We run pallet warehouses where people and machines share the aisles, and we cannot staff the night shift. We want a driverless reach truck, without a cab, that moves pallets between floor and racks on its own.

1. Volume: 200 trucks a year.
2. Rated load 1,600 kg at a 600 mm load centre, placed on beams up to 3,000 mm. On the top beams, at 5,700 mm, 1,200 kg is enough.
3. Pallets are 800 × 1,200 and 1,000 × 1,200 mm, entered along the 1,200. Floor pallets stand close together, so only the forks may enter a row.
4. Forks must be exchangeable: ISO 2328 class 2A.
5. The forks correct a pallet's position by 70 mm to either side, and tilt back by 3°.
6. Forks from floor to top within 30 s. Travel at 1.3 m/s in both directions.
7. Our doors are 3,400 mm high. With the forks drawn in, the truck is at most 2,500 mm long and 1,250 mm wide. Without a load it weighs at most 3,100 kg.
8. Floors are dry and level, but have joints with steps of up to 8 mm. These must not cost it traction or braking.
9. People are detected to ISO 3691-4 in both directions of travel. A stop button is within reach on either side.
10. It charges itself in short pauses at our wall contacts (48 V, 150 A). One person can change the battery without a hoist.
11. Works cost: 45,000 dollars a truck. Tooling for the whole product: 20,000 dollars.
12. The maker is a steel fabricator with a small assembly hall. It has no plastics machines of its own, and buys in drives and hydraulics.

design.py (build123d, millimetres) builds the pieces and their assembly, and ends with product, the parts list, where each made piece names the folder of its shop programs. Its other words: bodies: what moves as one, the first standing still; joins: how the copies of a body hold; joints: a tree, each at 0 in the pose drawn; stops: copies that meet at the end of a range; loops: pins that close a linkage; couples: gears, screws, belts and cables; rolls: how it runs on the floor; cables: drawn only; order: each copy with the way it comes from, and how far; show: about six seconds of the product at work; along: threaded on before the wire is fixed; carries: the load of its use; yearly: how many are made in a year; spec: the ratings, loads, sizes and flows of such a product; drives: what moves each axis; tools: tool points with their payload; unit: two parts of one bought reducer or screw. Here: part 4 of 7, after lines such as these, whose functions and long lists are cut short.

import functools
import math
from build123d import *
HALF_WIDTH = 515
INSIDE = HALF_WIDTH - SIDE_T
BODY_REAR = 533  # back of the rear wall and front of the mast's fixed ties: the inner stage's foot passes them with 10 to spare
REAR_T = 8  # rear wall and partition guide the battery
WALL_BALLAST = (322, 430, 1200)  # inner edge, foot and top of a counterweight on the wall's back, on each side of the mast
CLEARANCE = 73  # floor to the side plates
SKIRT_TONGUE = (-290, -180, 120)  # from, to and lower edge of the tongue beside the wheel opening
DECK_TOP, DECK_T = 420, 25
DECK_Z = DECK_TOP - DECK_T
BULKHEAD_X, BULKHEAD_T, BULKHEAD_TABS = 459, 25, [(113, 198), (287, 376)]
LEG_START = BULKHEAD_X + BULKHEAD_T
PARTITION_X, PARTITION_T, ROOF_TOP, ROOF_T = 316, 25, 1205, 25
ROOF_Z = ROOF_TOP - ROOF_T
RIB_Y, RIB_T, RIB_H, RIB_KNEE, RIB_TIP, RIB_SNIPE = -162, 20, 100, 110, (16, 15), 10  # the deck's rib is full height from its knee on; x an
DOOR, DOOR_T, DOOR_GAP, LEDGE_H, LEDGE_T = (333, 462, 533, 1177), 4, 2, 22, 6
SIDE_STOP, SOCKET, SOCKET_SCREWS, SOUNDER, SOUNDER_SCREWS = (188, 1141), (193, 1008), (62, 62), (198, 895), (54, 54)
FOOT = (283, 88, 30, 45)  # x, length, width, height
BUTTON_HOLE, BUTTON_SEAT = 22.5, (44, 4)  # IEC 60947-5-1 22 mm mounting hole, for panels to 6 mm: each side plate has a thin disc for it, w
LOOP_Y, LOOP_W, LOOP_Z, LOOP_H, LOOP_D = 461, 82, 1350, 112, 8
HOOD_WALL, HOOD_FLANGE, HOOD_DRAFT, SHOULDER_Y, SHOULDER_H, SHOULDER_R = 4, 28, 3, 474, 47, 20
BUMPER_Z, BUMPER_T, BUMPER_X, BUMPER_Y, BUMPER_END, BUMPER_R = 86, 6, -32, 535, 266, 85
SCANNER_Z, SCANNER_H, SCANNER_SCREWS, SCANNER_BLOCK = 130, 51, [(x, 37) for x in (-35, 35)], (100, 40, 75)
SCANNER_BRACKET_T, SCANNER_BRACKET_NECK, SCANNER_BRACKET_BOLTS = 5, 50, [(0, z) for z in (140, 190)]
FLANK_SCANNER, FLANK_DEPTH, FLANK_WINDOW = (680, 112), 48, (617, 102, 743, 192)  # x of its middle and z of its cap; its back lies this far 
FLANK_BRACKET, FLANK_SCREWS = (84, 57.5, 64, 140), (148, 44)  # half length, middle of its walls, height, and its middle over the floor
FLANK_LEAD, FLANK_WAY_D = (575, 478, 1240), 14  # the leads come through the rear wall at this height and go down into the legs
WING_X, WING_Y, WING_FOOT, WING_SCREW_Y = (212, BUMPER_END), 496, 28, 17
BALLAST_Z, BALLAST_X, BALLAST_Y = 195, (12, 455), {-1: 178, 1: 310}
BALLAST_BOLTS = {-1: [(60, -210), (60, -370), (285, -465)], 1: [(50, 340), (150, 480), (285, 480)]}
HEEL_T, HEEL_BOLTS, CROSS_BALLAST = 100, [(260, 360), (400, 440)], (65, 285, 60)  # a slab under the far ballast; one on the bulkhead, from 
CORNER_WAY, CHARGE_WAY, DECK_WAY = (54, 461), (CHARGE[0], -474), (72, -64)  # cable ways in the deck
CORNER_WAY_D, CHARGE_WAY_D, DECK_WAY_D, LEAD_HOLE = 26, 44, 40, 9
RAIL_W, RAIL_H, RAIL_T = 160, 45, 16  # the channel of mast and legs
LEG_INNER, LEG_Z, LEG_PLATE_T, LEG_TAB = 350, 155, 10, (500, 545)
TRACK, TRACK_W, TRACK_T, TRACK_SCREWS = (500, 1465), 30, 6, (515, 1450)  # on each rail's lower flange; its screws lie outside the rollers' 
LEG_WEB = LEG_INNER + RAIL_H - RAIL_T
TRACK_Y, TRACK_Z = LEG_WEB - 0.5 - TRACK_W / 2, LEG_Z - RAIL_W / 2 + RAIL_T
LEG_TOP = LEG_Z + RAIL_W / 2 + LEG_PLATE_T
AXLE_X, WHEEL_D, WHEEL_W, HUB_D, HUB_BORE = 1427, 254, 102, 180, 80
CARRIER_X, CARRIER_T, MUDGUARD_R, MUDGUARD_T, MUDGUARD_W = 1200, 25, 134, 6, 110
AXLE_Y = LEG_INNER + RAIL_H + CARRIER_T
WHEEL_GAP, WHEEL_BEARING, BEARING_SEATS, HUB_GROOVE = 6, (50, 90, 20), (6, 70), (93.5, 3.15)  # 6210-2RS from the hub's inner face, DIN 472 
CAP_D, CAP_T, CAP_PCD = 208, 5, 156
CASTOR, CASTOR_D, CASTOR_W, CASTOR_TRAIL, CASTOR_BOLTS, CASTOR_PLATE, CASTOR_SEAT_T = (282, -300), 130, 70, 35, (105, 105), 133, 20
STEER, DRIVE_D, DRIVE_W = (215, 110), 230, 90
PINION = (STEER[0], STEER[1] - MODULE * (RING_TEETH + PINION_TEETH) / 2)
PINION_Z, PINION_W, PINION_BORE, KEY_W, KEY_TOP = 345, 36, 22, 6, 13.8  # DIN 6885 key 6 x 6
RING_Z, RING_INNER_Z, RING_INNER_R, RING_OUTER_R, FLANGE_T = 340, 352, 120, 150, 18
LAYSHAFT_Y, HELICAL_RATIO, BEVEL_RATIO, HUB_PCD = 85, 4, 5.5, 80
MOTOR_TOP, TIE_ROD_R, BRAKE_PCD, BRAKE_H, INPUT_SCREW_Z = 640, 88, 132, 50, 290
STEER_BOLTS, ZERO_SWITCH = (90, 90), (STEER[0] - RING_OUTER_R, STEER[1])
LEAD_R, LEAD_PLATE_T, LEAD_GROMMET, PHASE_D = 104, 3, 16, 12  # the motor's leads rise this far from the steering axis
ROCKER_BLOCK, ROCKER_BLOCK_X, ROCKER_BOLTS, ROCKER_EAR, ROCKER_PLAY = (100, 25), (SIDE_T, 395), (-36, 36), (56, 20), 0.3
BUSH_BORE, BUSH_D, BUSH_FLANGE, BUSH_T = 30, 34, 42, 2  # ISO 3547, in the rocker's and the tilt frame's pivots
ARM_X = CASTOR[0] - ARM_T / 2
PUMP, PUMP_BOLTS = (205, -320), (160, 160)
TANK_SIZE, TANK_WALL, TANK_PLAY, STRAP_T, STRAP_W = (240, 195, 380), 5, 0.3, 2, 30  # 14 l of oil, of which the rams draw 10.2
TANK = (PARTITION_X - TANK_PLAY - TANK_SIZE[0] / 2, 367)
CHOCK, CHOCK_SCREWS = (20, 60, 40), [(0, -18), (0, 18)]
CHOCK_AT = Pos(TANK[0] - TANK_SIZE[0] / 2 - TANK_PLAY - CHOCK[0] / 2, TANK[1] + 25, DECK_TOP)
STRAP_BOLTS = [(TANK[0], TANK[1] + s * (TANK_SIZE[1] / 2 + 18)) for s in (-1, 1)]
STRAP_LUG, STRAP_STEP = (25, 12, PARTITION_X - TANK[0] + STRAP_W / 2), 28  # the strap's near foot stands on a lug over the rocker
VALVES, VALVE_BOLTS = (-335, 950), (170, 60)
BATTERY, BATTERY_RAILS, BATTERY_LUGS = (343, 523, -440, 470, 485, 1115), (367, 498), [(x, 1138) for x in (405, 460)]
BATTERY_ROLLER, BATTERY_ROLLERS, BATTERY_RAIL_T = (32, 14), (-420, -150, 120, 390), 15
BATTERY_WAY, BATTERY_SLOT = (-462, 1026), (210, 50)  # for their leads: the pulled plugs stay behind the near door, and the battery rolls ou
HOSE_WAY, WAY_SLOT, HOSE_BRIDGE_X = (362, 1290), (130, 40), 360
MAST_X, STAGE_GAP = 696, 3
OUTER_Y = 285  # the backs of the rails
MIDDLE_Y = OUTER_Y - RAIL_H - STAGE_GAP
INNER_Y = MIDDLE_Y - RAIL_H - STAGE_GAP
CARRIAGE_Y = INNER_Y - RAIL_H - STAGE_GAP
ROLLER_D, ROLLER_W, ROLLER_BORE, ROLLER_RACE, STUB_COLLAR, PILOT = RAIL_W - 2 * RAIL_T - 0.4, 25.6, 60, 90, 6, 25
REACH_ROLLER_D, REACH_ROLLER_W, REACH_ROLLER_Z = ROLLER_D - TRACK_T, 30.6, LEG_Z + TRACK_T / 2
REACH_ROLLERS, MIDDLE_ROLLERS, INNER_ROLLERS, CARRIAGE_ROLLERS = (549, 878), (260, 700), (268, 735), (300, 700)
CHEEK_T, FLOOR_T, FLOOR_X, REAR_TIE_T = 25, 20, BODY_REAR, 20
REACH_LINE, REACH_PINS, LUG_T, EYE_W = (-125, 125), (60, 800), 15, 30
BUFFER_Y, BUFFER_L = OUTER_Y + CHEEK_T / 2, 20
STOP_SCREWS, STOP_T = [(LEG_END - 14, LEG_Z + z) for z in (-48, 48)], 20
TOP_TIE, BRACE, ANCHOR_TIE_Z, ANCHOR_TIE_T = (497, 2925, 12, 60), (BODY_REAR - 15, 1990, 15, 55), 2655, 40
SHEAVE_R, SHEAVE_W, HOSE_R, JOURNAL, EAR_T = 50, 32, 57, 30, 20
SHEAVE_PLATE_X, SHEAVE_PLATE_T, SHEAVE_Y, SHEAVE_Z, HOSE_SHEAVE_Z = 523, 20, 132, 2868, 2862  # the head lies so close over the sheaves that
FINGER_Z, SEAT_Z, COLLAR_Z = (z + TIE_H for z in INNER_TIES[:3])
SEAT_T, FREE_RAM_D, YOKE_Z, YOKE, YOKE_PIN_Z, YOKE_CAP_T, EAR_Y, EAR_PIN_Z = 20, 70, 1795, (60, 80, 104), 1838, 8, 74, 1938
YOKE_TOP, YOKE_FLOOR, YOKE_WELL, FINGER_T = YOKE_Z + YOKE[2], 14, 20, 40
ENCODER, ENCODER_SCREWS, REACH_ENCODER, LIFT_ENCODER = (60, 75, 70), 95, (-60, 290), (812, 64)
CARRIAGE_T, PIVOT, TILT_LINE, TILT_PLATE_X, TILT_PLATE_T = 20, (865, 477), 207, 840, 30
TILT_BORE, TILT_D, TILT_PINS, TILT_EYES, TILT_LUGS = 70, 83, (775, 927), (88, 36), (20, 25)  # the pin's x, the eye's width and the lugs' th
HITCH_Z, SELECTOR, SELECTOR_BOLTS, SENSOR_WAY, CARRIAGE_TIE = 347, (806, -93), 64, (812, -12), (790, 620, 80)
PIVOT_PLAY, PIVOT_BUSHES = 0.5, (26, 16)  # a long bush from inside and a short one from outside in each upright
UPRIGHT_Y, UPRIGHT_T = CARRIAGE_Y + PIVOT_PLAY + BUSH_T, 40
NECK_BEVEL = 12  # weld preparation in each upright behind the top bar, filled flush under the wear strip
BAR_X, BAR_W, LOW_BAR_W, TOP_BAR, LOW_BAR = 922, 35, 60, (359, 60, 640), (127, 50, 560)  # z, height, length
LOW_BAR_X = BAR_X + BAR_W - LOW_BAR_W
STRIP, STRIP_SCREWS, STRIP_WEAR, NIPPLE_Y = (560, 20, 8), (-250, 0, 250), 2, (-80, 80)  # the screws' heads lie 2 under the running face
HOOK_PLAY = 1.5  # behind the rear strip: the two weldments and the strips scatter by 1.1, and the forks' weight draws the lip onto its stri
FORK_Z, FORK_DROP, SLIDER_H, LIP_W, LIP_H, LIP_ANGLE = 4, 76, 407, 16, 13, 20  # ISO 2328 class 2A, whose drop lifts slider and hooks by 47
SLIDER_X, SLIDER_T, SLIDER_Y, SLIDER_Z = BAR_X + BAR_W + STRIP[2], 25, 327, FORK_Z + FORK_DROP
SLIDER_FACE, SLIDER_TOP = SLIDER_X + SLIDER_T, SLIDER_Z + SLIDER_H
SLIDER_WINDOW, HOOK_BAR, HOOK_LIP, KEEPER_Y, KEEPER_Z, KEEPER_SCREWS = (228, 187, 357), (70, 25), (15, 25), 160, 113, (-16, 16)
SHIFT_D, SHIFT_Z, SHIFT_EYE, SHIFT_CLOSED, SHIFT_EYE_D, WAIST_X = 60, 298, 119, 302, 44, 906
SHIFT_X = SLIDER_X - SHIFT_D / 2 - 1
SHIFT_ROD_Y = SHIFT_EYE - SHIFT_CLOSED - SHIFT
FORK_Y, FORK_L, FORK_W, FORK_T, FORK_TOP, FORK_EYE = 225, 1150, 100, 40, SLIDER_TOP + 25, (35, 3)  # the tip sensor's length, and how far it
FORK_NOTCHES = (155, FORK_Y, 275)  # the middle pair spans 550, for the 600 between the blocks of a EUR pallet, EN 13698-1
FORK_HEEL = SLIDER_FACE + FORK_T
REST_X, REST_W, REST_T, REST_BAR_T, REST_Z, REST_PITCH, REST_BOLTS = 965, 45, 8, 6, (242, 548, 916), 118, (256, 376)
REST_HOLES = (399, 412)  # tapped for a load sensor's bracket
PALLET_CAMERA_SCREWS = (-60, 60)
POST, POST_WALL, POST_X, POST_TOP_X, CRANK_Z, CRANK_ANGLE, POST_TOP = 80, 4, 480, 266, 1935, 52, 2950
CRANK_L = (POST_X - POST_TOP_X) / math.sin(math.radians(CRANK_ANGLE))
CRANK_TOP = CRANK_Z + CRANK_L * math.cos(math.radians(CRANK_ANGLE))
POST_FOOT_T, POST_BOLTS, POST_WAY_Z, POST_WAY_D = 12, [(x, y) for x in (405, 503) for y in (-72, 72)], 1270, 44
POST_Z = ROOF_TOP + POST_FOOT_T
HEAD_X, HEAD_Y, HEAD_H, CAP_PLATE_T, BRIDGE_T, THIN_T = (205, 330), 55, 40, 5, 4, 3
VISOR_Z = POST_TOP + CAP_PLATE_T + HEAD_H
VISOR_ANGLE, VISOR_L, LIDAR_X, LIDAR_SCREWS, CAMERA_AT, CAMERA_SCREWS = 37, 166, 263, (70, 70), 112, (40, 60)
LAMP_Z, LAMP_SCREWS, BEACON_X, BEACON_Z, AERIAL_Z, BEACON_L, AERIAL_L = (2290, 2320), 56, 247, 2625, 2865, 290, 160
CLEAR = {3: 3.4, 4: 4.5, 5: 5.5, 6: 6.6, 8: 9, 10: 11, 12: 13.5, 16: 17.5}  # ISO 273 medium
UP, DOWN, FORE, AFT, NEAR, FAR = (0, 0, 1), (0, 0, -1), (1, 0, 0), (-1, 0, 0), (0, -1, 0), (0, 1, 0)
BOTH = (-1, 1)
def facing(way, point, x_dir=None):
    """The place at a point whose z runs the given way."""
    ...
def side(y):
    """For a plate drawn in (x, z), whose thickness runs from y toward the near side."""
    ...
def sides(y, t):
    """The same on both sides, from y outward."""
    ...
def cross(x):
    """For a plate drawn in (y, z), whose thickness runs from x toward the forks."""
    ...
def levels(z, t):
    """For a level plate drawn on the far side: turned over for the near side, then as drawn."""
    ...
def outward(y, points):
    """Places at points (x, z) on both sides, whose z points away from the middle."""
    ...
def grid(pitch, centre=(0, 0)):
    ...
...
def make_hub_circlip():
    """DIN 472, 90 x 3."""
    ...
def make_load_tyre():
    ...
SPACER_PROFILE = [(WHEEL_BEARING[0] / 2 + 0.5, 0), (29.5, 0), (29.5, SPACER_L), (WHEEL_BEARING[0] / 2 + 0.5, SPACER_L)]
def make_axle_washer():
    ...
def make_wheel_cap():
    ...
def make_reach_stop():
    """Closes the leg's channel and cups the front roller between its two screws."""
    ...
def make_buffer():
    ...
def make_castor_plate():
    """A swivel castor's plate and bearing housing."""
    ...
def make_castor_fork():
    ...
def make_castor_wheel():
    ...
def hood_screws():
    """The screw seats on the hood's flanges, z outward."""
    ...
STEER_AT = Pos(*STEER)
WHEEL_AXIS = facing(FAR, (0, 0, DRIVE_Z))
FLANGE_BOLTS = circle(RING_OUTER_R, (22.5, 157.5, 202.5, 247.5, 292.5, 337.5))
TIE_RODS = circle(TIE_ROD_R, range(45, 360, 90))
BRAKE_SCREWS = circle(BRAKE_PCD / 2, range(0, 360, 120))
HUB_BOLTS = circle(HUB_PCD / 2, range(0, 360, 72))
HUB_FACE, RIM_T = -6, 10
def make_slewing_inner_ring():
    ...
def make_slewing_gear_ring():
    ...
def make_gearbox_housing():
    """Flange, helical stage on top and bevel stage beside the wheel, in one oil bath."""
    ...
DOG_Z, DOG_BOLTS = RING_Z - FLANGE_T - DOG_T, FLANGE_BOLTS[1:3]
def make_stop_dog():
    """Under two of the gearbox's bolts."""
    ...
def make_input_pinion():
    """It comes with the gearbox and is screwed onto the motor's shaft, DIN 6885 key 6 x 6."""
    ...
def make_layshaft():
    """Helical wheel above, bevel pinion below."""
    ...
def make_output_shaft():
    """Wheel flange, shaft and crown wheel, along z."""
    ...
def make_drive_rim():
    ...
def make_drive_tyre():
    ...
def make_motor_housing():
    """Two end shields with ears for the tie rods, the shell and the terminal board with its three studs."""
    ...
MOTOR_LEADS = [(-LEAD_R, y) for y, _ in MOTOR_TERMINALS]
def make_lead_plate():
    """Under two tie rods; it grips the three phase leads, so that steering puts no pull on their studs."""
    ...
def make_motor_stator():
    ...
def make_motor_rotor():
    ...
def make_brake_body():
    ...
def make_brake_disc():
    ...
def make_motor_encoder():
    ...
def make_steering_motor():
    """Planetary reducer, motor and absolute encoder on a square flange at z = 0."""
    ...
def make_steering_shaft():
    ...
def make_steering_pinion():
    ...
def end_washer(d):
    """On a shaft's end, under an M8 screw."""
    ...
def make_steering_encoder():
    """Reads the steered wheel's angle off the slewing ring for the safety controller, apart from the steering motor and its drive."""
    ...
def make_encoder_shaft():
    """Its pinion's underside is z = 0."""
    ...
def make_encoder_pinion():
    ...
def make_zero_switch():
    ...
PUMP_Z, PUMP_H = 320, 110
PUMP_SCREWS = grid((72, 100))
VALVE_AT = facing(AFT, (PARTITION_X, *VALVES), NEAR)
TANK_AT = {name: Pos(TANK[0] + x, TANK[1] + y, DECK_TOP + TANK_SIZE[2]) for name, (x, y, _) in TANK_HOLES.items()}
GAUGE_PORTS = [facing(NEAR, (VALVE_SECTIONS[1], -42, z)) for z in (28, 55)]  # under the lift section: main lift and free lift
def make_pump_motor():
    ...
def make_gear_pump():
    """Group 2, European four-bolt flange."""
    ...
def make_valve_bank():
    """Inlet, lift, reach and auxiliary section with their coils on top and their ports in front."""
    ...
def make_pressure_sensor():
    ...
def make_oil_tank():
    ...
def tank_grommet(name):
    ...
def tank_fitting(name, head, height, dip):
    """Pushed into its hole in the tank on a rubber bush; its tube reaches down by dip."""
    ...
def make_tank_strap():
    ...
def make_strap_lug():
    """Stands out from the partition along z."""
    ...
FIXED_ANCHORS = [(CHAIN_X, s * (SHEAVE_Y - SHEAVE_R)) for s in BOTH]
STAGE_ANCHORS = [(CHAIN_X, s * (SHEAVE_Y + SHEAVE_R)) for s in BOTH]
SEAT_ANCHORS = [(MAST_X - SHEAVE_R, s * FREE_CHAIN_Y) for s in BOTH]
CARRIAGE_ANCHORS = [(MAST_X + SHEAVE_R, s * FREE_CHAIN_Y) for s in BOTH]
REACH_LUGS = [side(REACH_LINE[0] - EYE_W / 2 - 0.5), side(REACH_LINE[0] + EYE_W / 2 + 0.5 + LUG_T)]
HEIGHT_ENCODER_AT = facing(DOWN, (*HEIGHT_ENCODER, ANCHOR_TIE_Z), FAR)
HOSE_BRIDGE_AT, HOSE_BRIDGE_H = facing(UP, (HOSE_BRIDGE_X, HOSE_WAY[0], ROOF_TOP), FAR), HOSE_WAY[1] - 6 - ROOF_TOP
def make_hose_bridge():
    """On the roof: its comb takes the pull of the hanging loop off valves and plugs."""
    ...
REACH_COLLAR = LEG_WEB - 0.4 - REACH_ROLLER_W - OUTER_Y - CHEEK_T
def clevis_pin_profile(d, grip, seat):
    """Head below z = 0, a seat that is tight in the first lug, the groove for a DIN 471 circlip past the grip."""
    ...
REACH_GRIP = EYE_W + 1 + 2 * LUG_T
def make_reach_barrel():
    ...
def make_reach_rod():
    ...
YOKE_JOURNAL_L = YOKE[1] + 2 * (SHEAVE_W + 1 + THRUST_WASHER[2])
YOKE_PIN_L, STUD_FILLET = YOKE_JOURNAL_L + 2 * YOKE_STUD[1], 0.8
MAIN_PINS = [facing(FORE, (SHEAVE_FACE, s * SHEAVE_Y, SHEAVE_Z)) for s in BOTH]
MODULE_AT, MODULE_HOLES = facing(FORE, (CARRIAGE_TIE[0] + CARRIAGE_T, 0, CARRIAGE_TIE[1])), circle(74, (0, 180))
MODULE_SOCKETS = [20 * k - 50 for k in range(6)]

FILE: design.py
def make_io_module():
    with BuildPart() as module:
        block(-81, 81, -15, 15, 0, 4)
        block(-65, 65, -20, 20, 0, 24)
        boss(14, -30, 30, [(x, 12) for x in MODULE_SOCKETS], side(0))  # M12 sockets
        bore(CLEAR[5], 0, 4, MODULE_HOLES)
    return module.part


def make_selector_valve():
    """Sends the auxiliary pair of hoses to the tilt or the side-shift cylinder."""
    with BuildPart() as valve:
        block(-SELECTOR_BOLTS / 2 - 8, SELECTOR_BOLTS / 2 + 8, -22, 22, 0, 8)
        block(-24, 24, -22, 22, 8, 56)
        boss(34, 56, 110)
        bore(CLEAR[6], 0, 8, circle(SELECTOR_BOLTS / 2, (0, 180)))
    return valve.part


TOP_BAR_TOP, LOW_BAR_TOP = TOP_BAR[0] + TOP_BAR[1], LOW_BAR[0] + LOW_BAR[1]


def make_upright():
    """A side of the tilt frame; its neck leaves room for the slider's hook, its waist for the side-shift cylinder."""
    x, z = PIVOT
    neck, foot = TOP_BAR_TOP - STRIP[1] - 3, BAR_X + BAR_W - 8
    with BuildPart() as upright:
        with BuildSketch():
            Polygon((LOW_BAR_X - 35, LOW_BAR[0] + 20), (LOW_BAR_X, LOW_BAR[0] + 20), (LOW_BAR_X, LOW_BAR_TOP), (foot, LOW_BAR_TOP), (foot, LOW_BAR_TOP + 20), (WAIST_X, SHIFT_Z - 44), (WAIST_X, SHIFT_Z + 40),
                    (foot - 12, TOP_BAR[0] - 12), (foot - 12, TOP_BAR[0]), (BAR_X, TOP_BAR[0]), (BAR_X, neck - NECK_BEVEL), (BAR_X - NECK_BEVEL, neck),
                    (x + 27, neck), (x + 27, z), (x - 32, z), (x - 45, neck), (x - 45, z - 150), align=None)
            with Locations(PIVOT):
                Circle(32)
            with Locations((LOW_BAR_X, LOW_BAR_TOP), (BAR_X, TOP_BAR[0])):
                RegularPolygon(4, 4, mode=Mode.SUBTRACT)  # reliefs for the bars' edges
            holes(BUSH_D, [PIVOT])
        extrude(amount=UPRIGHT_T)
    return upright.part


PIVOT_END = UPRIGHT_Y + UPRIGHT_T + BUSH_T + PIVOT_PLAY


def make_pivot_shaft():
    """Runs through both carriage plates and the tilt frame's bushes."""
    with BuildPart() as shaft:
        boss(JOURNAL - 0.04, 0, 2 * PIVOT_END)
        blind(8, 16, [facing(DOWN, (0, 0, 0)), Pos(0, 0, 2 * PIVOT_END)])
    return shaft.part


TOP_BAR_AT = facing(FAR, (BAR_X + BAR_W / 2, -TOP_BAR[2] / 2, TOP_BAR[0] + TOP_BAR[1] / 2))
LOW_BAR_AT = facing(FAR, (LOW_BAR_X + LOW_BAR_W / 2, -LOW_BAR[2] / 2, LOW_BAR[0] + LOW_BAR[1] / 2))
STRIPS = [facing(UP, (BAR_X + BAR_W / 2, 0, TOP_BAR_TOP), FAR), facing(AFT, (BAR_X, 0, TOP_BAR_TOP - STRIP[1] / 2)), facing(FORE, (BAR_X + BAR_W, 0, LOW_BAR[0] + LOW_BAR[1] / 2))]
STRIP_HOLES = [(x, 0) for x in STRIP_SCREWS]


def tilt_bar(width, sizes, place, strips):
    with BuildPart() as bar:
        add(flat_bar(width, *sizes[1:]))
        blind(5, 11, [place.inverse() * hole for hole in on(strips, STRIP_HOLES)])
    return bar.part


def make_wear_strip():
    with BuildPart() as strip:
        with BuildSketch():
            Rectangle(*STRIP[:2])
            holes(CLEAR[5], STRIP_HOLES)
        extrude(amount=STRIP[2])
        countersink(5, on(HERE, STRIP_HOLES, STRIP[2]), STRIP_WEAR)
    return strip.part


def make_tilt_lug():
    """Two of these on the lower bar are the clevis of the tilt cylinder's rod."""
    x, z = TILT_PINS[1], TILT_LINE
    with BuildPart() as lug:
        with BuildSketch() as outline:
            area(LOW_BAR_X, LOW_BAR_TOP, x + 34, z + 38)
            fillet(outline.vertices().group_by(Axis.Y)[-1], 25)
            holes(JOURNAL, [(x, z)])
        extrude(amount=TILT_LUGS[1])
    return lug.part


TILT_LUG_Y = [width / 2 + 0.5 for width in TILT_EYES]
TILT_GRIPS = [2 * (y + t) for y, t in zip(TILT_LUG_Y, TILT_LUGS)]


SHIFT_LUG_Z = [SHIFT_Z - REACH_GRIP / 2, SHIFT_Z + REACH_GRIP / 2 - LUG_T]
SHIFT_PINS = [Pos(SHIFT_X, y, SHIFT_LUG_Z[0]) for y in (SHIFT_EYE, SHIFT_ROD_Y)]


def make_shift_hanger():
    """Two of these, round the far upright's waist, are the clevis of the side-shift cylinder's foot."""
    x, y, front = SHIFT_X, SHIFT_EYE, SLIDER_X - 4
    with BuildPart() as hanger:
        with BuildSketch():
            Polygon((WAIST_X - 24, UPRIGHT_Y), (WAIST_X - 24, y + 8), (x - 22, y - 26), (front - 10, y - 26), (front, y - 16), (front, y + 30), (WAIST_X + 22, UPRIGHT_Y + UPRIGHT_T), (WAIST_X, UPRIGHT_Y + UPRIGHT_T), (WAIST_X, UPRIGHT_Y), align=None)
            holes(25, [(x, y)])
        extrude(amount=LUG_T)
    return hanger.part


def make_shift_lug():
    """Two of these on the slider's back are the clevis of the rod."""
    x, y = SHIFT_X, SHIFT_ROD_Y
    with BuildPart() as lug:
        with BuildSketch():
            Polygon((SLIDER_X, y + 30), (x - 12, y + 30), (x - 25, y + 16), (x - 25, y - 20), (SLIDER_X, y - 62), align=None)
            holes(25, [(x, y)])
        extrude(amount=LUG_T)
    return lug.part


LIP_RUN = (SLIDER_T - LIP_W) / math.tan(math.radians(LIP_ANGLE))
KEEPER_HOLES = [(s * KEEPER_Y + y, KEEPER_Z) for s in BOTH for y in KEEPER_SCREWS]
SLIDER_NIPPLES = [(y, LOW_BAR[0] + LOW_BAR[1] / 2) for y in NIPPLE_Y]


def slider_blank():
    """The slider as it is cut, with notches for the forks' lock pins."""
    half, low, high = SLIDER_WINDOW
    with BuildSketch() as blank:
        area(-SLIDER_Y, SLIDER_Z, SLIDER_Y, SLIDER_TOP)
        area(-half, low, half, high, r=12, mode=Mode.SUBTRACT)
        for y in (s * notch for s in BOTH for notch in FORK_NOTCHES):
            area(y - LIP_W / 2, SLIDER_TOP - 10, y + LIP_W / 2, SLIDER_TOP, mode=Mode.SUBTRACT)
        holes(6, SLIDER_NIPPLES)
        holes(CLEAR[10], KEEPER_HOLES)
    return blank.sketch


def make_slider():
    """The forks hang on its upper and lower lip, ISO 2328 class 2."""
    with BuildPart() as slider:
        extrude(slider_blank(), amount=SLIDER_T)
        with BuildSketch(Plane.YZ):
            for z, s in ((SLIDER_TOP, -1), (SLIDER_Z, 1)):
                Polygon((z, 0), (z + s * LIP_RUN, 0), (z, SLIDER_T - LIP_W), align=None)
        extrude(amount=SLIDER_Y, both=True, mode=Mode.SUBTRACT)
        countersink(10, on(HERE, KEEPER_HOLES, SLIDER_T))
        blind(10, 22, [facing((s, 0, 0), (s * SLIDER_Y, z, SLIDER_T / 2)) for s in BOTH for z in REST_BOLTS])
        blind(5, 12, [facing(FAR, (y, SLIDER_WINDOW[1], SLIDER_T / 2)) for y in PALLET_CAMERA_SCREWS])
    return slider.part


# The slider's hook is a bar that lies on the top strip and a lip behind the rear one, both as long as the top bar. Each strip is greased through two nipples.
HOOK_BAR_AT = facing(FAR, (SLIDER_X - HOOK_BAR[0] / 2, -TOP_BAR[2] / 2, TOP_BAR_TOP + STRIP[2] + HOOK_BAR[1] / 2))
HOOK_LIP_AT = facing(FAR, (BAR_X - STRIP[2] - HOOK_PLAY - HOOK_LIP[0] / 2, -TOP_BAR[2] / 2, TOP_BAR_TOP + STRIP[2] - HOOK_LIP[1] / 2))
BAR_NIPPLES = [Pos(BAR_X + BAR_W / 2, y, TOP_BAR_TOP + STRIP[2] + HOOK_BAR[1]) for y in NIPPLE_Y]
LIP_NIPPLES = [facing(AFT, (HOOK_LIP_AT.position.X - HOOK_LIP[0] / 2, y, TOP_BAR_TOP - STRIP[1] / 2)) for y in NIPPLE_Y]
KEEPER, KEEPER_LIP = (SLIDER_X - LOW_BAR_X + 18, 60, 40), (16, 24)  # length, width, height; the lip's thickness and the height under the bar


def hook_part(section, place, nipples):
    with BuildPart() as bar:
        add(flat_bar(*section, TOP_BAR[2]))
        for nipple in nipples:
            bore(6, -min(section), 0, place=place.inverse() * nipple)
    return bar.part


def make_keeper():
    """Reaches under the tilt frame's lower bar and up behind it. x runs from its lip to the slider."""
    length, width, height = KEEPER
    with BuildPart() as keeper:
        block(0, length, -width / 2, width / 2, 0, height)
        block(KEEPER_LIP[0], length, -width / 2, width / 2, KEEPER_LIP[1], height, Mode.SUBTRACT)
        blind(10, 24, [facing(FORE, (length, y, KEEPER_LIP[1] / 2)) for y in KEEPER_SCREWS])
    return keeper.part


def make_pallet_camera():
    with BuildPart() as camera:
        block(-12, 12, -68, 68, 0, 4)
        block(-9, 12, -50, 50, 4, 44)
        bore(CLEAR[5], 0, 4, [(0, y) for y in PALLET_CAMERA_SCREWS])
        bore(18, 10, 12, [(y, 24) for y in (-28, 0, 28)], cross(0))
    return camera.part


def make_rest_post():
    with BuildPart() as post:
        add(flat_bar(REST_W, REST_T, REST_Z[2] - REST_Z[0]))
        bore(CLEAR[10], -REST_T, REST_T, [(SLIDER_X + SLIDER_T / 2 - REST_X - REST_W / 2, z - REST_Z[0]) for z in REST_BOLTS], side(0))
        bore(4, -REST_T, REST_T, [(0, z - REST_Z[0]) for z in REST_HOLES], side(0))
    return post.part


FORK_TIP = FORK_HEEL + FORK_L
FORK_TIP_T, FORK_TIP_W = 28, 70


def fork(inner):
    """Forged, with welded hooks to ISO 2328 class 2A; the tip sensor is sunk in its steel nose, and its cable lies in a groove in the inner flank."""
    top, lip = FORK_Z + FORK_T, SLIDER_FACE - LIP_W - 0.5
    flank = lip - LIP_H * math.tan(math.radians(LIP_ANGLE))
    with BuildPart() as part:
        with BuildSketch(Plane.XZ) as profile:
            Polygon((SLIDER_FACE, FORK_Z), (FORK_HEEL + 400, FORK_Z), (FORK_HEEL + 800, top - FORK_TIP_T), (FORK_TIP - 12, top - FORK_TIP_T), (FORK_TIP, top - FORK_TIP_T + 4), (FORK_TIP, top - 4), (FORK_TIP - 12, top), (FORK_HEEL, top), (FORK_HEEL, FORK_TOP - 8), (FORK_HEEL - 8, FORK_TOP), (SLIDER_FACE, FORK_TOP), align=None)
            fillet(profile.vertices().sort_by_distance((FORK_HEEL, top, 0))[0], 22)
            fillet(profile.vertices().sort_by_distance((SLIDER_FACE, FORK_Z, 0))[0], 8)
            Polygon((SLIDER_FACE, SLIDER_TOP), (SLIDER_FACE, FORK_TOP), (lip - 6, FORK_TOP), (lip - 24, SLIDER_TOP + 8), (lip - 24, SLIDER_TOP - LIP_H), (flank, SLIDER_TOP - LIP_H), (lip, SLIDER_TOP), align=None)
            Polygon((SLIDER_FACE, SLIDER_Z - 0.5), (lip, SLIDER_Z - 0.5), (flank, SLIDER_Z + LIP_H), (lip - 18, SLIDER_Z + LIP_H), (lip - 18, SLIDER_Z - 24), (SLIDER_FACE, SLIDER_Z - 32), align=None)
        extrude(amount=FORK_W / 2, both=True)
        with BuildSketch():
            for s in BOTH:
                Polygon((FORK_TIP - 110, s * FORK_W / 2), (FORK_TIP, s * FORK_TIP_W / 2), (FORK_TIP, s * FORK_W / 2), align=None)
        extrude(amount=top, mode=Mode.SUBTRACT)
        with BuildSketch(Plane.XY.offset(top - FORK_TIP_T / 2)):
            edge = [(SLIDER_FACE + 8, FORK_W / 2), (FORK_TIP - 110, FORK_W / 2), (FORK_TIP - 44, FORK_TIP_W / 2 + 6)]
            Polygon(*[(x, inner * (y + 1)) for x, y in edge], *[(x, inner * (y - 6)) for x, y in reversed(edge)], align=None)
        extrude(amount=3, both=True, mode=Mode.SUBTRACT)
        bore(15.8, SLIDER_TOP, FORK_TOP, [(SLIDER_FACE - 8, 0)])
        bore(12, FORK_TIP - 56, FORK_TIP, [(0, top - FORK_TIP_T / 2)], cross(0))
        bore(5.5, 0, -inner * FORK_W / 2, [(FORK_TIP - 49, top - FORK_TIP_T / 2)], side(0))
        bore(5, 0, inner * FORK_W / 2, [(FORK_TIP - 20, top - FORK_TIP_T / 2)], side(0))  # the sensor is potted through it
    return part.part


def make_fork_eye():
    """An M12 barrel; its lens is z = 0."""
    with BuildPart() as sensor:
        boss(12, -FORK_EYE[0], 0)
        bore(8, -0.5, 0)
    return sensor.part


def make_lock_pin():
    return turned([(0, SLIDER_TOP - 8 - FORK_TOP), (7.8, SLIDER_TOP - 8 - FORK_TOP), (7.8, 0), (9.5, 0), (9.5, 3), (4, 5), (4, 10), (10, 12), (10, 16), (0, 16)])


# ---------------------------------------------------------------- sensor post

def post_tube(length, mitres, drilled=()):
    """Box tube along z between two mitres, which turn about y; drilled is [(diameter, place on a face), ...]."""
    with BuildPart() as part:
        with BuildSketch(Plane.XY.offset(-POST)):
            RectangleRounded(POST, POST, 2 * POST_WALL)
            RectangleRounded(POST - 2 * POST_WALL, POST - 2 * POST_WALL, POST_WALL, mode=Mode.SUBTRACT)
        extrude(amount=length + 2 * POST)
        for z, mitre, keep in zip((0, length), mitres, (Keep.TOP, Keep.BOTTOM)):
            split(bisect_by=Plane((0, 0, z), z_dir=(-math.tan(math.radians(mitre)), 0, 1)), keep=keep)
        for d, place in drilled:
            bore(d, -POST_WALL - 1, 0, place=place)
    return part.part


MITRE = CRANK_ANGLE / 2
UPPER_POST_AT = Pos(POST_TOP_X, 0, CRANK_TOP)
LAMPS = [facing(AFT, (POST_TOP_X - POST / 2, 0, LAMP_Z[0]), UP), *[facing((0, s, 0), (POST_TOP_X, s * POST / 2, LAMP_Z[1]), UP) for s in BOTH]]
BEACON_AT, AERIAL_AT = (facing(NEAR, (BEACON_X, -POST / 2, z), UP) for z in (BEACON_Z, AERIAL_Z))
BEACON_LEAD = BEACON_AT * Pos(-BEACON_L / 2 - 22, 0)
LAMP_HOLES, BEACON_HOLES, AERIAL_HOLES = (circle(span / 2, (0, 180)) for span in (LAMP_SCREWS, BEACON_L - 14, AERIAL_L - 14))


def post_screws(z=0):
    return on(LAMPS, LAMP_HOLES, z) + on([BEACON_AT], BEACON_HOLES, z) + on([AERIAL_AT], AERIAL_HOLES, z)


def make_lower_post():
    return post_tube(CRANK_Z - POST_Z, (0, MITRE), [(POST_WAY_D, facing(AFT, (-POST / 2, 0, POST_WAY_Z - POST_Z)))])


def make_post_crank():
    return post_tube(CRANK_L, (-MITRE, -MITRE))


def make_upper_post():
    drilled = [(4, place) for place in post_screws()] + [(LEAD_HOLE, place) for place in (*LAMPS, BEACON_LEAD, AERIAL_AT)]
    return post_tube(POST_TOP - CRANK_TOP, (MITRE, 0), [(d, UPPER_POST_AT.inverse() * place) for d, place in drilled])


def make_post_foot():
    with BuildPart() as foot:
        with BuildSketch():
            area(POST_BOLTS[0][0] - 20, -94, BODY_REAR - REAR_T - 1, 94, r=8)
            holes(CLEAR[12], POST_BOLTS)
        extrude(amount=POST_FOOT_T)
    return foot.part


def make_post_cap():
    with BuildPart() as cap:
        with BuildSketch():
            area(HEAD_X[0], -HEAD_Y, HEAD_X[1], HEAD_Y)
            holes(POST_WAY_D, [(LIDAR_X, 0)])
        extrude(amount=CAP_PLATE_T)
    return cap.part


HEAD_PATH = mirrored([(HEAD_Y - BRIDGE_T / 2, 0), (HEAD_Y - BRIDGE_T / 2, HEAD_H - BRIDGE_T / 2)])


def make_lidar_bridge():
    """A channel on the post's cap; z runs along the truck from the lidar's axis."""
    with BuildPart() as bridge:
        extrude(Plane.XY.offset(HEAD_X[0] - LIDAR_X) * folded(HEAD_PATH, BRIDGE_T, BRIDGE_T), amount=HEAD_X[1] - HEAD_X[0], dir=UP)
        bore(4, -HEAD_H, BRIDGE_T - HEAD_H, grid(LIDAR_SCREWS), side(0))
        bore(24, -HEAD_H, BRIDGE_T - HEAD_H, place=side(0))
    return bridge.part


VISOR_KNEE = (HEAD_X[0] - 4, VISOR_Z + THIN_T / 2)
VISOR_PATH = [(HEAD_X[1], VISOR_KNEE[1]), VISOR_KNEE, circle(VISOR_L, [180 + VISOR_ANGLE], VISOR_KNEE)[0]]
CAMERA_PLACE = Location((VISOR_KNEE[0], 0, VISOR_KNEE[1]), (0, -VISOR_ANGLE, 0)) * Pos(-CAMERA_AT, 0, -THIN_T / 2)  # z is square to the visor


def make_visor():
    with BuildPart() as visor:
        extrude(folded(VISOR_PATH, THIN_T, 3), amount=HEAD_Y, both=True)
        lidar, camera = (side(0).inverse() * place for place in (Pos(LIDAR_X, 0, VISOR_Z), CAMERA_PLACE))
        bore(CLEAR[4], 0, THIN_T, grid(LIDAR_SCREWS), lidar)
        bore(24, 0, THIN_T, place=lidar)
        bore(CLEAR[4], 0, THIN_T, grid(CAMERA_SCREWS), camera)
    return visor.part


def make_lidar():
    with BuildPart() as lidar:
        with BuildSketch():
            RectangleRounded(LIDAR_SCREWS[0] + 14, LIDAR_SCREWS[1] + 14, 8)
            holes(CLEAR[4], grid(LIDAR_SCREWS))
        extrude(amount=4)
        add(turned([(0, 4), (40, 4), (40, 18), (39, 19), (39, 72), (40, 73), (40, 85), (38, 87), (0, 87)]))
    return lidar.part


def make_depth_camera():
    """Hangs under z = 0 and looks along -x."""
    with BuildPart() as camera:
        block(-38, 38, -45, 45, -66, 0)
        fillet(camera.edges().filter_by(Axis.X), 6)
        block(-38, -36, -37, 37, -58, -8, Mode.SUBTRACT)
        bore(4, -10, 0, grid(CAMERA_SCREWS))
    return camera.part


def make_warning_lamp():
    """A finned line projector on a foot at z = 0; x is up."""
    with BuildPart() as lamp:
        with BuildSketch():
            RectangleRounded(LAMP_SCREWS + 14, 40, 4)
            holes(CLEAR[4], LAMP_HOLES)
        extrude(amount=3)
        add(turned([(0, 3), (18, 3), (18, 22), (13, 26), (19, 34), (19, 112), (14, 128), (0, 128)]))
        with Locations((0, 0, 72)), PolarLocations(19, 8):
            Box(6, 3, 70)
    return lamp.part


def make_light_bar():
    with BuildPart() as bar:
        with BuildSketch():
            RectangleRounded(BEACON_L, 24, 4)
            holes(CLEAR[4], BEACON_HOLES)
        extrude(amount=3)
        block(14 - BEACON_L / 2, BEACON_L / 2 - 14, -12, 12, 3, 20)
    return bar.part


def make_aerial():
    with BuildPart() as aerial:
        with BuildSketch():
            RectangleRounded(AERIAL_L, 24, 4)
            holes(CLEAR[4], AERIAL_HOLES)
        extrude(amount=3)
        boss(54, 14 - AERIAL_L / 2, AERIAL_L / 2 - 14, [(0, 28)], cross(0))
    return aerial.part


# ---------------------------------------------------------------- shared places

REACH_STUBS = outward(OUTER_Y + CHEEK_T, [(x, REACH_ROLLER_Z) for x in REACH_ROLLERS])
MAST_STUBS = [place for y, heights in ((MIDDLE_Y, MIDDLE_ROLLERS), (INNER_Y, INNER_ROLLERS), (CARRIAGE_Y, CARRIAGE_ROLLERS)) for place in outward(y, [(MAST_X, z) for z in heights])]

ROLLER_PLACES = on(REACH_STUBS, [(0, 0)], REACH_COLLAR) + on(MAST_STUBS, [(0, 0)], STUB_COLLAR)
YOKE_PIN_AT = facing(NEAR, (MAST_X, YOKE_PIN_L / 2, YOKE_PIN_Z))
YOKE_SHOULDERS = outward(YOKE_JOURNAL_L / 2, [(MAST_X, YOKE_PIN_Z)])
SHEAVE_PINS = on(MAIN_PINS, [(0, 0)], -SHEAVE_PLATE_T)
SHIFT_AT = facing(NEAR, (SHIFT_X, SHIFT_EYE, SHIFT_Z))
REACH_PIN_PLACES = [facing((0, s, 0), (x, REACH_LINE[0] - s * REACH_GRIP / 2, REACH_LINE[1])) for s, x in zip(BOTH, REACH_PINS)]
TILT_PIN_PLACES = [facing(FAR, (x, -grip / 2, TILT_LINE)) for x, grip in zip(TILT_PINS, TILT_GRIPS)]
ENCODERS = [facing(AFT, (BULKHEAD_X, *REACH_ENCODER)), HEIGHT_ENCODER_AT, facing(UP, (*LIFT_ENCODER, HITCH_Z + SEAT_T), FAR)]
ANCHORS = [(facing(UP, (x, y, z + t), way), t) for points, z, t, way in (  # each with the thickness of its plate
    (FIXED_ANCHORS, ANCHOR_TIE_Z, ANCHOR_TIE_T, FAR), (STAGE_ANCHORS, FINGER_Z, FINGER_T, FAR), (SEAT_ANCHORS, SEAT_Z, SEAT_T, FORE), (CARRIAGE_ANCHORS, HITCH_Z, SEAT_T, FORE)) for x, y in points]


if __name__ == "__main__":
    assembly = Compound(children=[
        # chassis
        Pos(0, 0, DECK_Z) * make_deck(),  # Deck-1
        cross(BULKHEAD_X) * make_bulkhead(),  # Bulkhead-1
        side(-INSIDE) * side_plate(near=True),  # Near side plate-1
        side(HALF_WIDTH) * side_plate(near=False),  # Far side plate-1
        *copies(make_button_plate(), outward(HALF_WIDTH - BUTTON_SEAT[1], [SIDE_STOP])),  # Button plate
        Location() * make_skirt(),  # Skirt-1
        cross(PARTITION_X) * make_partition(),  # Partition-1
        side(RIB_Y) * make_deck_rib(),  # Deck rib-1
        Pos(0, 0, ROOF_Z) * make_roof(),  # Roof-1
        cross(BODY_REAR - REAR_T) * make_rear_wall(),  # Rear wall-1
        *copies(make_battery_rail(), [cross(x - BATTERY_RAIL_T / 2) for x in BATTERY_RAILS]),  # Battery rail
        *copies(make_roller_stud(), BATTERY_STUDS),  # Track roller stud
        *copies(make_battery_roller(), BATTERY_STUDS),  # Track roller
        *copies(nut(18, 12, 6), on(BATTERY_STUDS, [(0, 0)], -BATTERY_RAIL_T, DOWN)),  # Track roller nut
        HOSE_BRIDGE_AT * make_hose_bridge(),  # Hose bridge-1
        facing(AFT, (PARTITION_X, STRAP_BOLTS[0][1], DECK_TOP + STRAP_STEP - STRAP_LUG[1] / 2)) * make_strap_lug(),  # Strap lug-1
        facing(AFT, (PARTITION_X, *BATTERY_WAY), UP) * slot_grommet(BATTERY_SLOT, PARTITION_T),  # Partition grommet-1
        facing(FORE, (BODY_REAR, *HOSE_WAY)) * slot_grommet(WAY_SLOT, REAR_T),  # Wall grommet-1
        *copies(grommet(CORNER_WAY_D, 20, DECK_T), [Pos(CORNER_WAY[0], s * CORNER_WAY[1], DECK_TOP) for s in BOTH]),  # Corner grommet
        Pos(*CHARGE_WAY, DECK_TOP) * grommet(CHARGE_WAY_D, 39, DECK_T),  # Charge grommet-1
        Pos(*DECK_WAY, DECK_TOP) * grommet(DECK_WAY_D, 35, DECK_T),  # Hose grommet-1
        side(BATTERY[3] - 6) * make_battery_bracket(),  # Battery bracket-1
        *copies(make_door_ledge(), [place for y in (DOOR_T + LEDGE_T - HALF_WIDTH, HALF_WIDTH - DOOR_T) for place in (facing(NEAR, (0, y, DOOR[1])), facing(FAR, (0, y - LEDGE_T, DOOR[3])))]),  # Door ledge
        *copies(make_hood_tab(), [place * Pos(0, 0, -HOOD_WALL - 6) for place in hood_screws()]),  # Hood tab
        *copies(make_guard_loop(), [facing(FORE, (BODY_REAR + LOOP_D / 2, s * LOOP_Y, LOOP_Z)) for s in BOTH]),  # Guard loop
        *copies(make_reach_lug(), REACH_LUGS),  # Reach lug
        *copies(make_leg_rail(), [facing(FORE, (LEG_START, s * (LEG_INNER + RAIL_H), LEG_Z), (0, 0, s)) for s in BOTH]),  # Leg rail
        *copies(make_leg_top(), levels(LEG_TOP - LEG_PLATE_T, LEG_PLATE_T)),  # Leg top
        *copies(make_leg_floor(), levels(LEG_Z - RAIL_W / 2, LEG_PLATE_T)),  # Leg floor
        *copies(make_wheel_carrier(), sides(LEG_INNER + RAIL_H, CARRIER_T)),  # Wheel carrier
        *copies(make_axle(), AXLES),  # Axle
        *copies(make_mudguard(), [side(y) * Pos(AXLE_X, WHEEL_D / 2) for y in (-AXLE_Y, AXLE_Y + MUDGUARD_W)]),  # Mudguard
        *copies(flat_bar(FOOT[2], FOOT[3], FOOT[1]), [facing(FORE, (FOOT[0], s * (HALF_WIDTH - FOOT[2] / 2), CLEARANCE - FOOT[3] / 2)) for s in BOTH]),  # Foot
        *copies(cap_screw(8, 12), [Pos(AXLE_X, s * (AXLE_Y - CARRIER_T / 2), WHEEL_D / 2 + MUDGUARD_R + MUDGUARD_T) for s in BOTH]),  # Wheel housing screw
        Pos(0, 0, BALLAST_Z) * ballast(-1),  # Near ballast-1
        Pos(0, 0, BALLAST_Z) * ballast(1),  # Far ballast-1
        *copies(cap_screw(16, 55), on(HERE, BALLAST_BOLTS[-1] + BALLAST_BOLTS[1], DECK_TOP)),  # Ballast bolt
        Pos(0, 0, BALLAST_Z - HEEL_T) * make_heel_ballast(),  # Heel ballast-1
        *copies(cap_screw(16, 130), on(HERE, HEEL_BOLTS, BALLAST_Z - HEEL_T, DOWN)),  # Heel bolt
        cross(BULKHEAD_X - CROSS_BALLAST[2]) * make_cross_ballast(),  # Cross ballast-1
        *copies(make_wall_ballast(), [cross(BODY_REAR) * Pos(y, 0) for y in (-INSIDE, WALL_BALLAST[0])]),  # Wall ballast
        *copies(make_buffer(), [facing(FORE, (LEG_START, s * BUFFER_Y, LEG_Z)) for s in BOTH]),  # Buffer
        *copies(make_reach_track(), [Pos(0, s * TRACK_Y, TRACK_Z) for s in BOTH]),  # Reach track
        *copies(cap_screw(6, 22), on(HERE, [(x, s * TRACK_Y) for s in BOTH for x in TRACK_SCREWS], TRACK_Z - RAIL_T, DOWN)),  # Track screw
        *copies(make_reach_stop(), sides(LEG_WEB - STOP_T, STOP_T)),  # Reach stop
        *copies(cap_screw(12, 35), on(outward(LEG_WEB - STOP_T, STOP_SCREWS), [(0, 0)], 0, DOWN)),  # Reach stop screw
        # load wheels
        *copies(make_hub(), on(AXLES, [(0, 0)], WHEEL_GAP)),  # Hub
        *copies(make_load_tyre(), on(AXLES, [(0, 0)], WHEEL_GAP)),  # Load tyre
        *copies(bearing_ring(WHEEL_BEARING, outer=False), [axle * Pos(0, 0, WHEEL_GAP + z) for axle in AXLES for z in BEARING_SEATS]),  # Wheel bearing inner ring
        *copies(bearing_ring(WHEEL_BEARING, outer=True), [axle * Pos(0, 0, WHEEL_GAP + z) for axle in AXLES for z in BEARING_SEATS]),  # Wheel bearing outer ring
        *copies(make_hub_circlip(), on(AXLES, [(0, 0)], WHEEL_GAP + CLIP_Z + 0.05)),  # Hub circlip
        *copies(turned(SPACER_PROFILE), on(AXLES, [(0, 0)], WHEEL_GAP + BEARING_SEATS[0] + WHEEL_BEARING[2])),  # Bearing spacer
        *copies(make_axle_washer(), on(AXLES, [(0, 0)], AXLE_END)),  # Axle washer
        *copies(sunk_screw(12, 35), on(AXLES, [(0, 0)], AXLE_END + 10)),  # Axle screw
        *copies(make_wheel_cap(), on(AXLES, [(0, 0)], WHEEL_GAP + WHEEL_W)),  # Wheel cap
        *copies(button_screw(6, 16), on(AXLES, CAP_SCREWS, WHEEL_GAP + WHEEL_W + CAP_T)),  # Wheel cap screw
        # rocker and castor
        Pos(0, 0, DECK_Z) * make_rocker_plate(),  # Rocker plate-1
        cross(ARM_X) * make_rocker_arm(),  # Rocker arm-1
        Pos(*CASTOR, BALLAST_Z) * make_castor_seat(),  # Castor seat-1
        *copies(make_rocker_ear(), on(ROCKER_BLOCKS, [(0, 0)], -EAR_FACE - ROCKER_EAR[1])),  # Rocker ear
        *copies(turned(TRUNNION_PROFILE), on(ROCKER_BLOCKS, [(0, 0)], -EAR_FACE - ROCKER_EAR[1])),  # Trunnion
        *copies(make_rocker_block(), ROCKER_BLOCKS),  # Rocker block
        *copies(lined_bush(26), ROCKER_BLOCKS),  # Rocker bush
        *copies(cap_screw(12, 45), on(HERE, ROCKER_BLOCK_BOLTS, DECK_TOP)),  # Rocker bolt
        Pos(*CASTOR) * make_castor_plate(),  # Castor plate-1
        Pos(*CASTOR) * make_castor_fork(),  # Castor fork-1
        facing(FAR, (CASTOR[0] + CASTOR_TRAIL, CASTOR[1], CASTOR_D / 2)) * make_castor_wheel(),  # Castor wheel-1
        *copies(cap_screw(10, 25), on(HERE, grid(CASTOR_BOLTS, CASTOR), BALLAST_Z - 8, DOWN)),  # Castor bolt
        # bumper and scanners
        *copies(make_corner_guard(), [corner * cross(0) for corner in CORNERS]),  # Corner guard
        *copies(cap_screw(8, 20), guard_hangers(CORNERS)),  # Guard hanger screw
        *copies(make_scanner_block(), on(CORNERS, [(0, SCANNER_BLOCK[1] / 2)], SCANNER_Z + SCANNER_H - SCANNER_BLOCK[2])),  # Scanner block
        *copies(make_scanner(), on(CORNERS, [(0, SCANNER_BLOCK[1])], SCANNER_Z) + [FORK_SCANNER_AT, *FLANK_SCANNERS]),  # Safety scanner
        *copies(cap_screw(5, 55), scanner_screws(CORNERS)),  # Scanner screw
        side(0) * make_scanner_bracket(),  # Scanner bracket-1
        Pos(*FORK_SCANNER_LEAD[:2], SCANNER_ROOF_Z + SCANNER_BRACKET_T / 2) * grommet(CORNER_WAY_D, 20, SCANNER_BRACKET_T + 1),  # Bracket grommet-1
        *copies(cap_screw(5, 16), on([FORK_SCANNER_AT * side(0)], SCANNER_SCREWS, SCANNER_BRACKET_T)),  # Bracket screw, thread lock
        *copies(cap_screw(8, 20), on([cross(LEG_START)], SCANNER_BRACKET_BOLTS, SCANNER_BRACKET_T)),  # Bracket bolt, thread lock
        *copies(make_flank_bracket(), on(FLANKS, [(0, 0)], FLANK_BRACKET[3])),  # Flank bracket
        *copies(cap_screw(5, 12), on([place * side(0) for place in FLANK_SCANNERS], SCANNER_SCREWS, THIN_T)),  # Flank scanner screw
        *copies(button_screw(6, 10), outward(HALF_WIDTH + THIN_T, grid(FLANK_SCREWS, (FLANK_SCANNER[0], FLANK_BRACKET[3])))),  # Flank bracket screw
        *copies(grommet(FLANK_WAY_D, 7, LEG_PLATE_T + 1), [*[Pos(FLANK_LEAD[0], s * FLANK_LEAD[1], LEG_TOP) for s in BOTH], *[facing(FORE, (BODY_REAR, s * FLANK_LEAD[1], FLANK_LEAD[2])) for s in BOTH]]),  # Flank grommet
        Pos(0, 0, BUMPER_Z) * make_bumper(),  # Bumper-1
        facing(FAR, (3, SKIRT_TONGUE[0], BUMPER_TOP + 12.5), UP) * flat_bar(25, 6, -2 * SKIRT_TONGUE[0]),  # Bumper rib-1
        Pos(0, 0, BUMPER_Z) * make_safety_edge(),  # Safety edge-1
        *copies(make_guard_wing(), [facing((s, 0, 0), (WING_MIDDLE, s * WING_Y, BUMPER_TOP), (0, s, 0)) for s in BOTH]),  # Guard wing
        *copies(button_screw(6, 10), on(HERE, WING_HOLES, BUMPER_TOP + THIN_T)),  # Wing screw
        *copies(make_bumper_stay(), on(HERE, stays(*BOTH), BUMPER_TOP)),  # Bumper stay
        *copies(cap_screw(10, 130), on(HERE, stays(*BOTH), BUMPER_Z, DOWN)),  # Bumper screw
        # drive unit
        STEER_AT * make_slewing_inner_ring(),  # Slewing inner ring-1
        STEER_AT * make_slewing_gear_ring(),  # Slewing gear ring-1
        *copies(cap_screw(10, 65), on(HERE, RING_BOLTS, RING_INNER_Z, DOWN)),  # Ring bolt
        STEER_AT * make_gearbox_housing(),  # Gearbox housing-1
        STEER_AT * make_input_pinion(),  # Input pinion-1
        STEER_AT * Pos(0, LAYSHAFT_Y) * make_layshaft(),  # Layshaft-1
        *copies(ring(25.05, 52, 0, 15), [STEER_AT * Pos(0, LAYSHAFT_Y, z) for z in (222, 302)]),  # Layshaft bearing
        STEER_AT * WHEEL_AXIS * make_output_shaft(),  # Output shaft-1
        STEER_AT * WHEEL_AXIS * ring(40.05, 68, 22, 41),  # Outer taper bearing-1
        STEER_AT * WHEEL_AXIS * ring(30.05, 62, 121, 138),  # Inner taper bearing-1
        STEER_AT * WHEEL_AXIS * ring(40, 68, 12, 20),  # Hub seal-1
        *copies(cap_screw(10, 40), on([STEER_AT], [at for at in FLANGE_BOLTS if at not in DOG_BOLTS], RING_Z - FLANGE_T, DOWN)),  # Gearbox bolt
        STEER_AT * Pos(0, 0, DOG_Z) * make_stop_dog(),  # Stop dog-1
        *copies(cap_screw(10, 50), on([STEER_AT], DOG_BOLTS, DOG_Z, DOWN)),  # Dog bolt
        STEER_AT * WHEEL_AXIS * make_drive_rim(),  # Drive rim-1
        STEER_AT * WHEEL_AXIS * make_drive_tyre(),  # Drive tyre-1
        *copies(cap_screw(12, 25), on([STEER_AT * WHEEL_AXIS], HUB_BOLTS, HUB_FACE - RIM_T, DOWN)),  # Wheel bolt
        STEER_AT * make_motor_housing(),  # Traction motor housing-1
        STEER_AT * make_motor_stator(),  # Traction stator-1
        STEER_AT * make_motor_rotor(),  # Traction rotor-1
        facing(DOWN, (*STEER, INPUT_SCREW_Z)) * cap_screw(8, 20),  # Input pinion screw-1
        *copies(ring(25.05, 52, 0, 15), [STEER_AT * Pos(0, 0, z) for z in (RING_Z + 4, MOTOR_TOP - 19)]),  # Rotor bearing
        STEER_AT * Pos(0, 0, MOTOR_TOP) * make_lead_plate(),  # Lead plate-1
        *copies(grommet(LEAD_GROMMET, PHASE_D, LEAD_PLATE_T + 2), on([STEER_AT], MOTOR_LEADS, MOTOR_TOP + LEAD_PLATE_T)),  # Lead grommet
        *copies(cap_screw(8, 315), [STEER_AT * Pos(x, y, MOTOR_TOP + LEAD_PLATE_T * (x < 0)) for x, y in TIE_RODS]),  # Tie rod
        STEER_AT * Pos(0, 0, MOTOR_TOP) * make_brake_body(),  # Brake body-1
        STEER_AT * Pos(0, 0, MOTOR_TOP) * make_brake_disc(),  # Brake disc-1
        *copies(cap_screw(6, 60), on([STEER_AT], BRAKE_SCREWS, MOTOR_TOP + BRAKE_H)),  # Brake screw
        STEER_AT * Pos(0, 0, MOTOR_TOP + BRAKE_H) * make_motor_encoder(),  # Traction encoder-1
        *copies(cap_screw(4, 12), on([STEER_AT], circle(38, (90, 270)), MOTOR_TOP + BRAKE_H + 4)),  # Traction encoder screw
        Pos(*PINION, DECK_TOP) * make_steering_motor(),  # Steering motor-1
        Pos(*PINION, DECK_TOP) * make_steering_shaft(),  # Steering shaft-1
        Pos(*PINION, PINION_Z) * make_steering_pinion(),  # Steering pinion-1
        Pos(*PINION, PINION_Z - 4) * end_washer(36),  # Pinion washer-1
        facing(DOWN, (*PINION, PINION_Z - 4)) * cap_screw(8, 20),  # Pinion screw-1
        *copies(cap_screw(8, 30), on(HERE, grid(STEER_BOLTS, PINION), DECK_TOP + 12)),  # Steering motor bolt
        Pos(*ZERO_SWITCH, DECK_TOP) * make_zero_switch(),  # Steering zero switch-1
        STEER_ENCODER_AT * make_steering_encoder(),  # Steering encoder-1
        *copies(cap_screw(4, 12), on([STEER_ENCODER_AT], STEER_ENCODER_HOLES, 4)),  # Steering encoder screw
        FEELER_AT * make_encoder_shaft(),  # Encoder shaft-1
        FEELER_AT * make_encoder_pinion(),  # Encoder pinion-1
        FEELER_AT * ring(4.3, 12, -1, 0),  # Encoder pinion washer-1
        FEELER_AT * facing(DOWN, (0, 0, -1)) * cap_screw(4, 10),  # Encoder pinion screw-1
        # hydraulic supply
        Pos(*PUMP, DECK_TOP) * make_pump_motor(),  # Pump motor-1
        *copies(cap_screw(10, 35), on(HERE, grid(PUMP_BOLTS, PUMP), DECK_TOP + 14)),  # Pump motor bolt
        Pos(*PUMP, DECK_TOP + PUMP_Z) * make_gear_pump(),  # Gear pump-1
        *copies(cap_screw(8, 30), on([Pos(*PUMP, DECK_TOP + PUMP_Z)], PUMP_SCREWS, 16)),  # Pump screw
        VALVE_AT * make_valve_bank(),  # Valve bank-1
        *copies(cap_screw(8, 30), on([VALVE_AT], grid(VALVE_BOLTS), 14)),  # Valve bank screw
        *copies(make_pressure_sensor(), [VALVE_AT * place for place in GAUGE_PORTS]),  # Pressure sensor
        Pos(*TANK, DECK_TOP) * make_oil_tank(),  # Oil tank-1
        *copies(tank_grommet("breather"), [TANK_AT["breather"], TANK_AT["sensor"]]),  # Tank grommet
        TANK_AT["suction"] * tank_grommet("suction"),  # Suction grommet-1
        TANK_AT["filter"] * tank_grommet("filter"),  # Filter grommet-1
        TANK_AT["breather"] * tank_fitting("breather", 52, 30, 110),  # Breather cap-1
        TANK_AT["sensor"] * tank_fitting("sensor", 30, 24, 150),  # Oil sensor-1
        TANK_AT["suction"] * tank_fitting("suction", 52, 50, TANK_SIZE[2] - 25),  # Tank elbow-1
        TANK_AT["filter"] * tank_fitting("filter", 76, 80, TANK_SIZE[2] - 60),  # Return filter-1
        facing(FORE, (*TANK, DECK_TOP)) * make_tank_strap(),  # Tank strap-1

        CHOCK_AT * make_tank_chock(),  # Tank chock-1
        *copies(cap_screw(8, 50), on([CHOCK_AT], CHOCK_SCREWS, CHOCK[2])),  # Chock screw
        *copies(cap_screw(8, 16), [Pos(*at, DECK_TOP + step + STRAP_T) for at, step in zip(STRAP_BOLTS, (STRAP_STEP, 0))]),  # Strap screw
        facing(FORE, (REACH_PINS[0], *REACH_LINE), DOWN) * make_reach_barrel(),  # Reach barrel-1
        facing(FORE, (REACH_PINS[0], *REACH_LINE), DOWN) * make_reach_rod(),  # Reach rod-1
        *copies(turned(clevis_pin_profile(25, REACH_GRIP, LUG_T)), REACH_PIN_PLACES),  # Reach pin
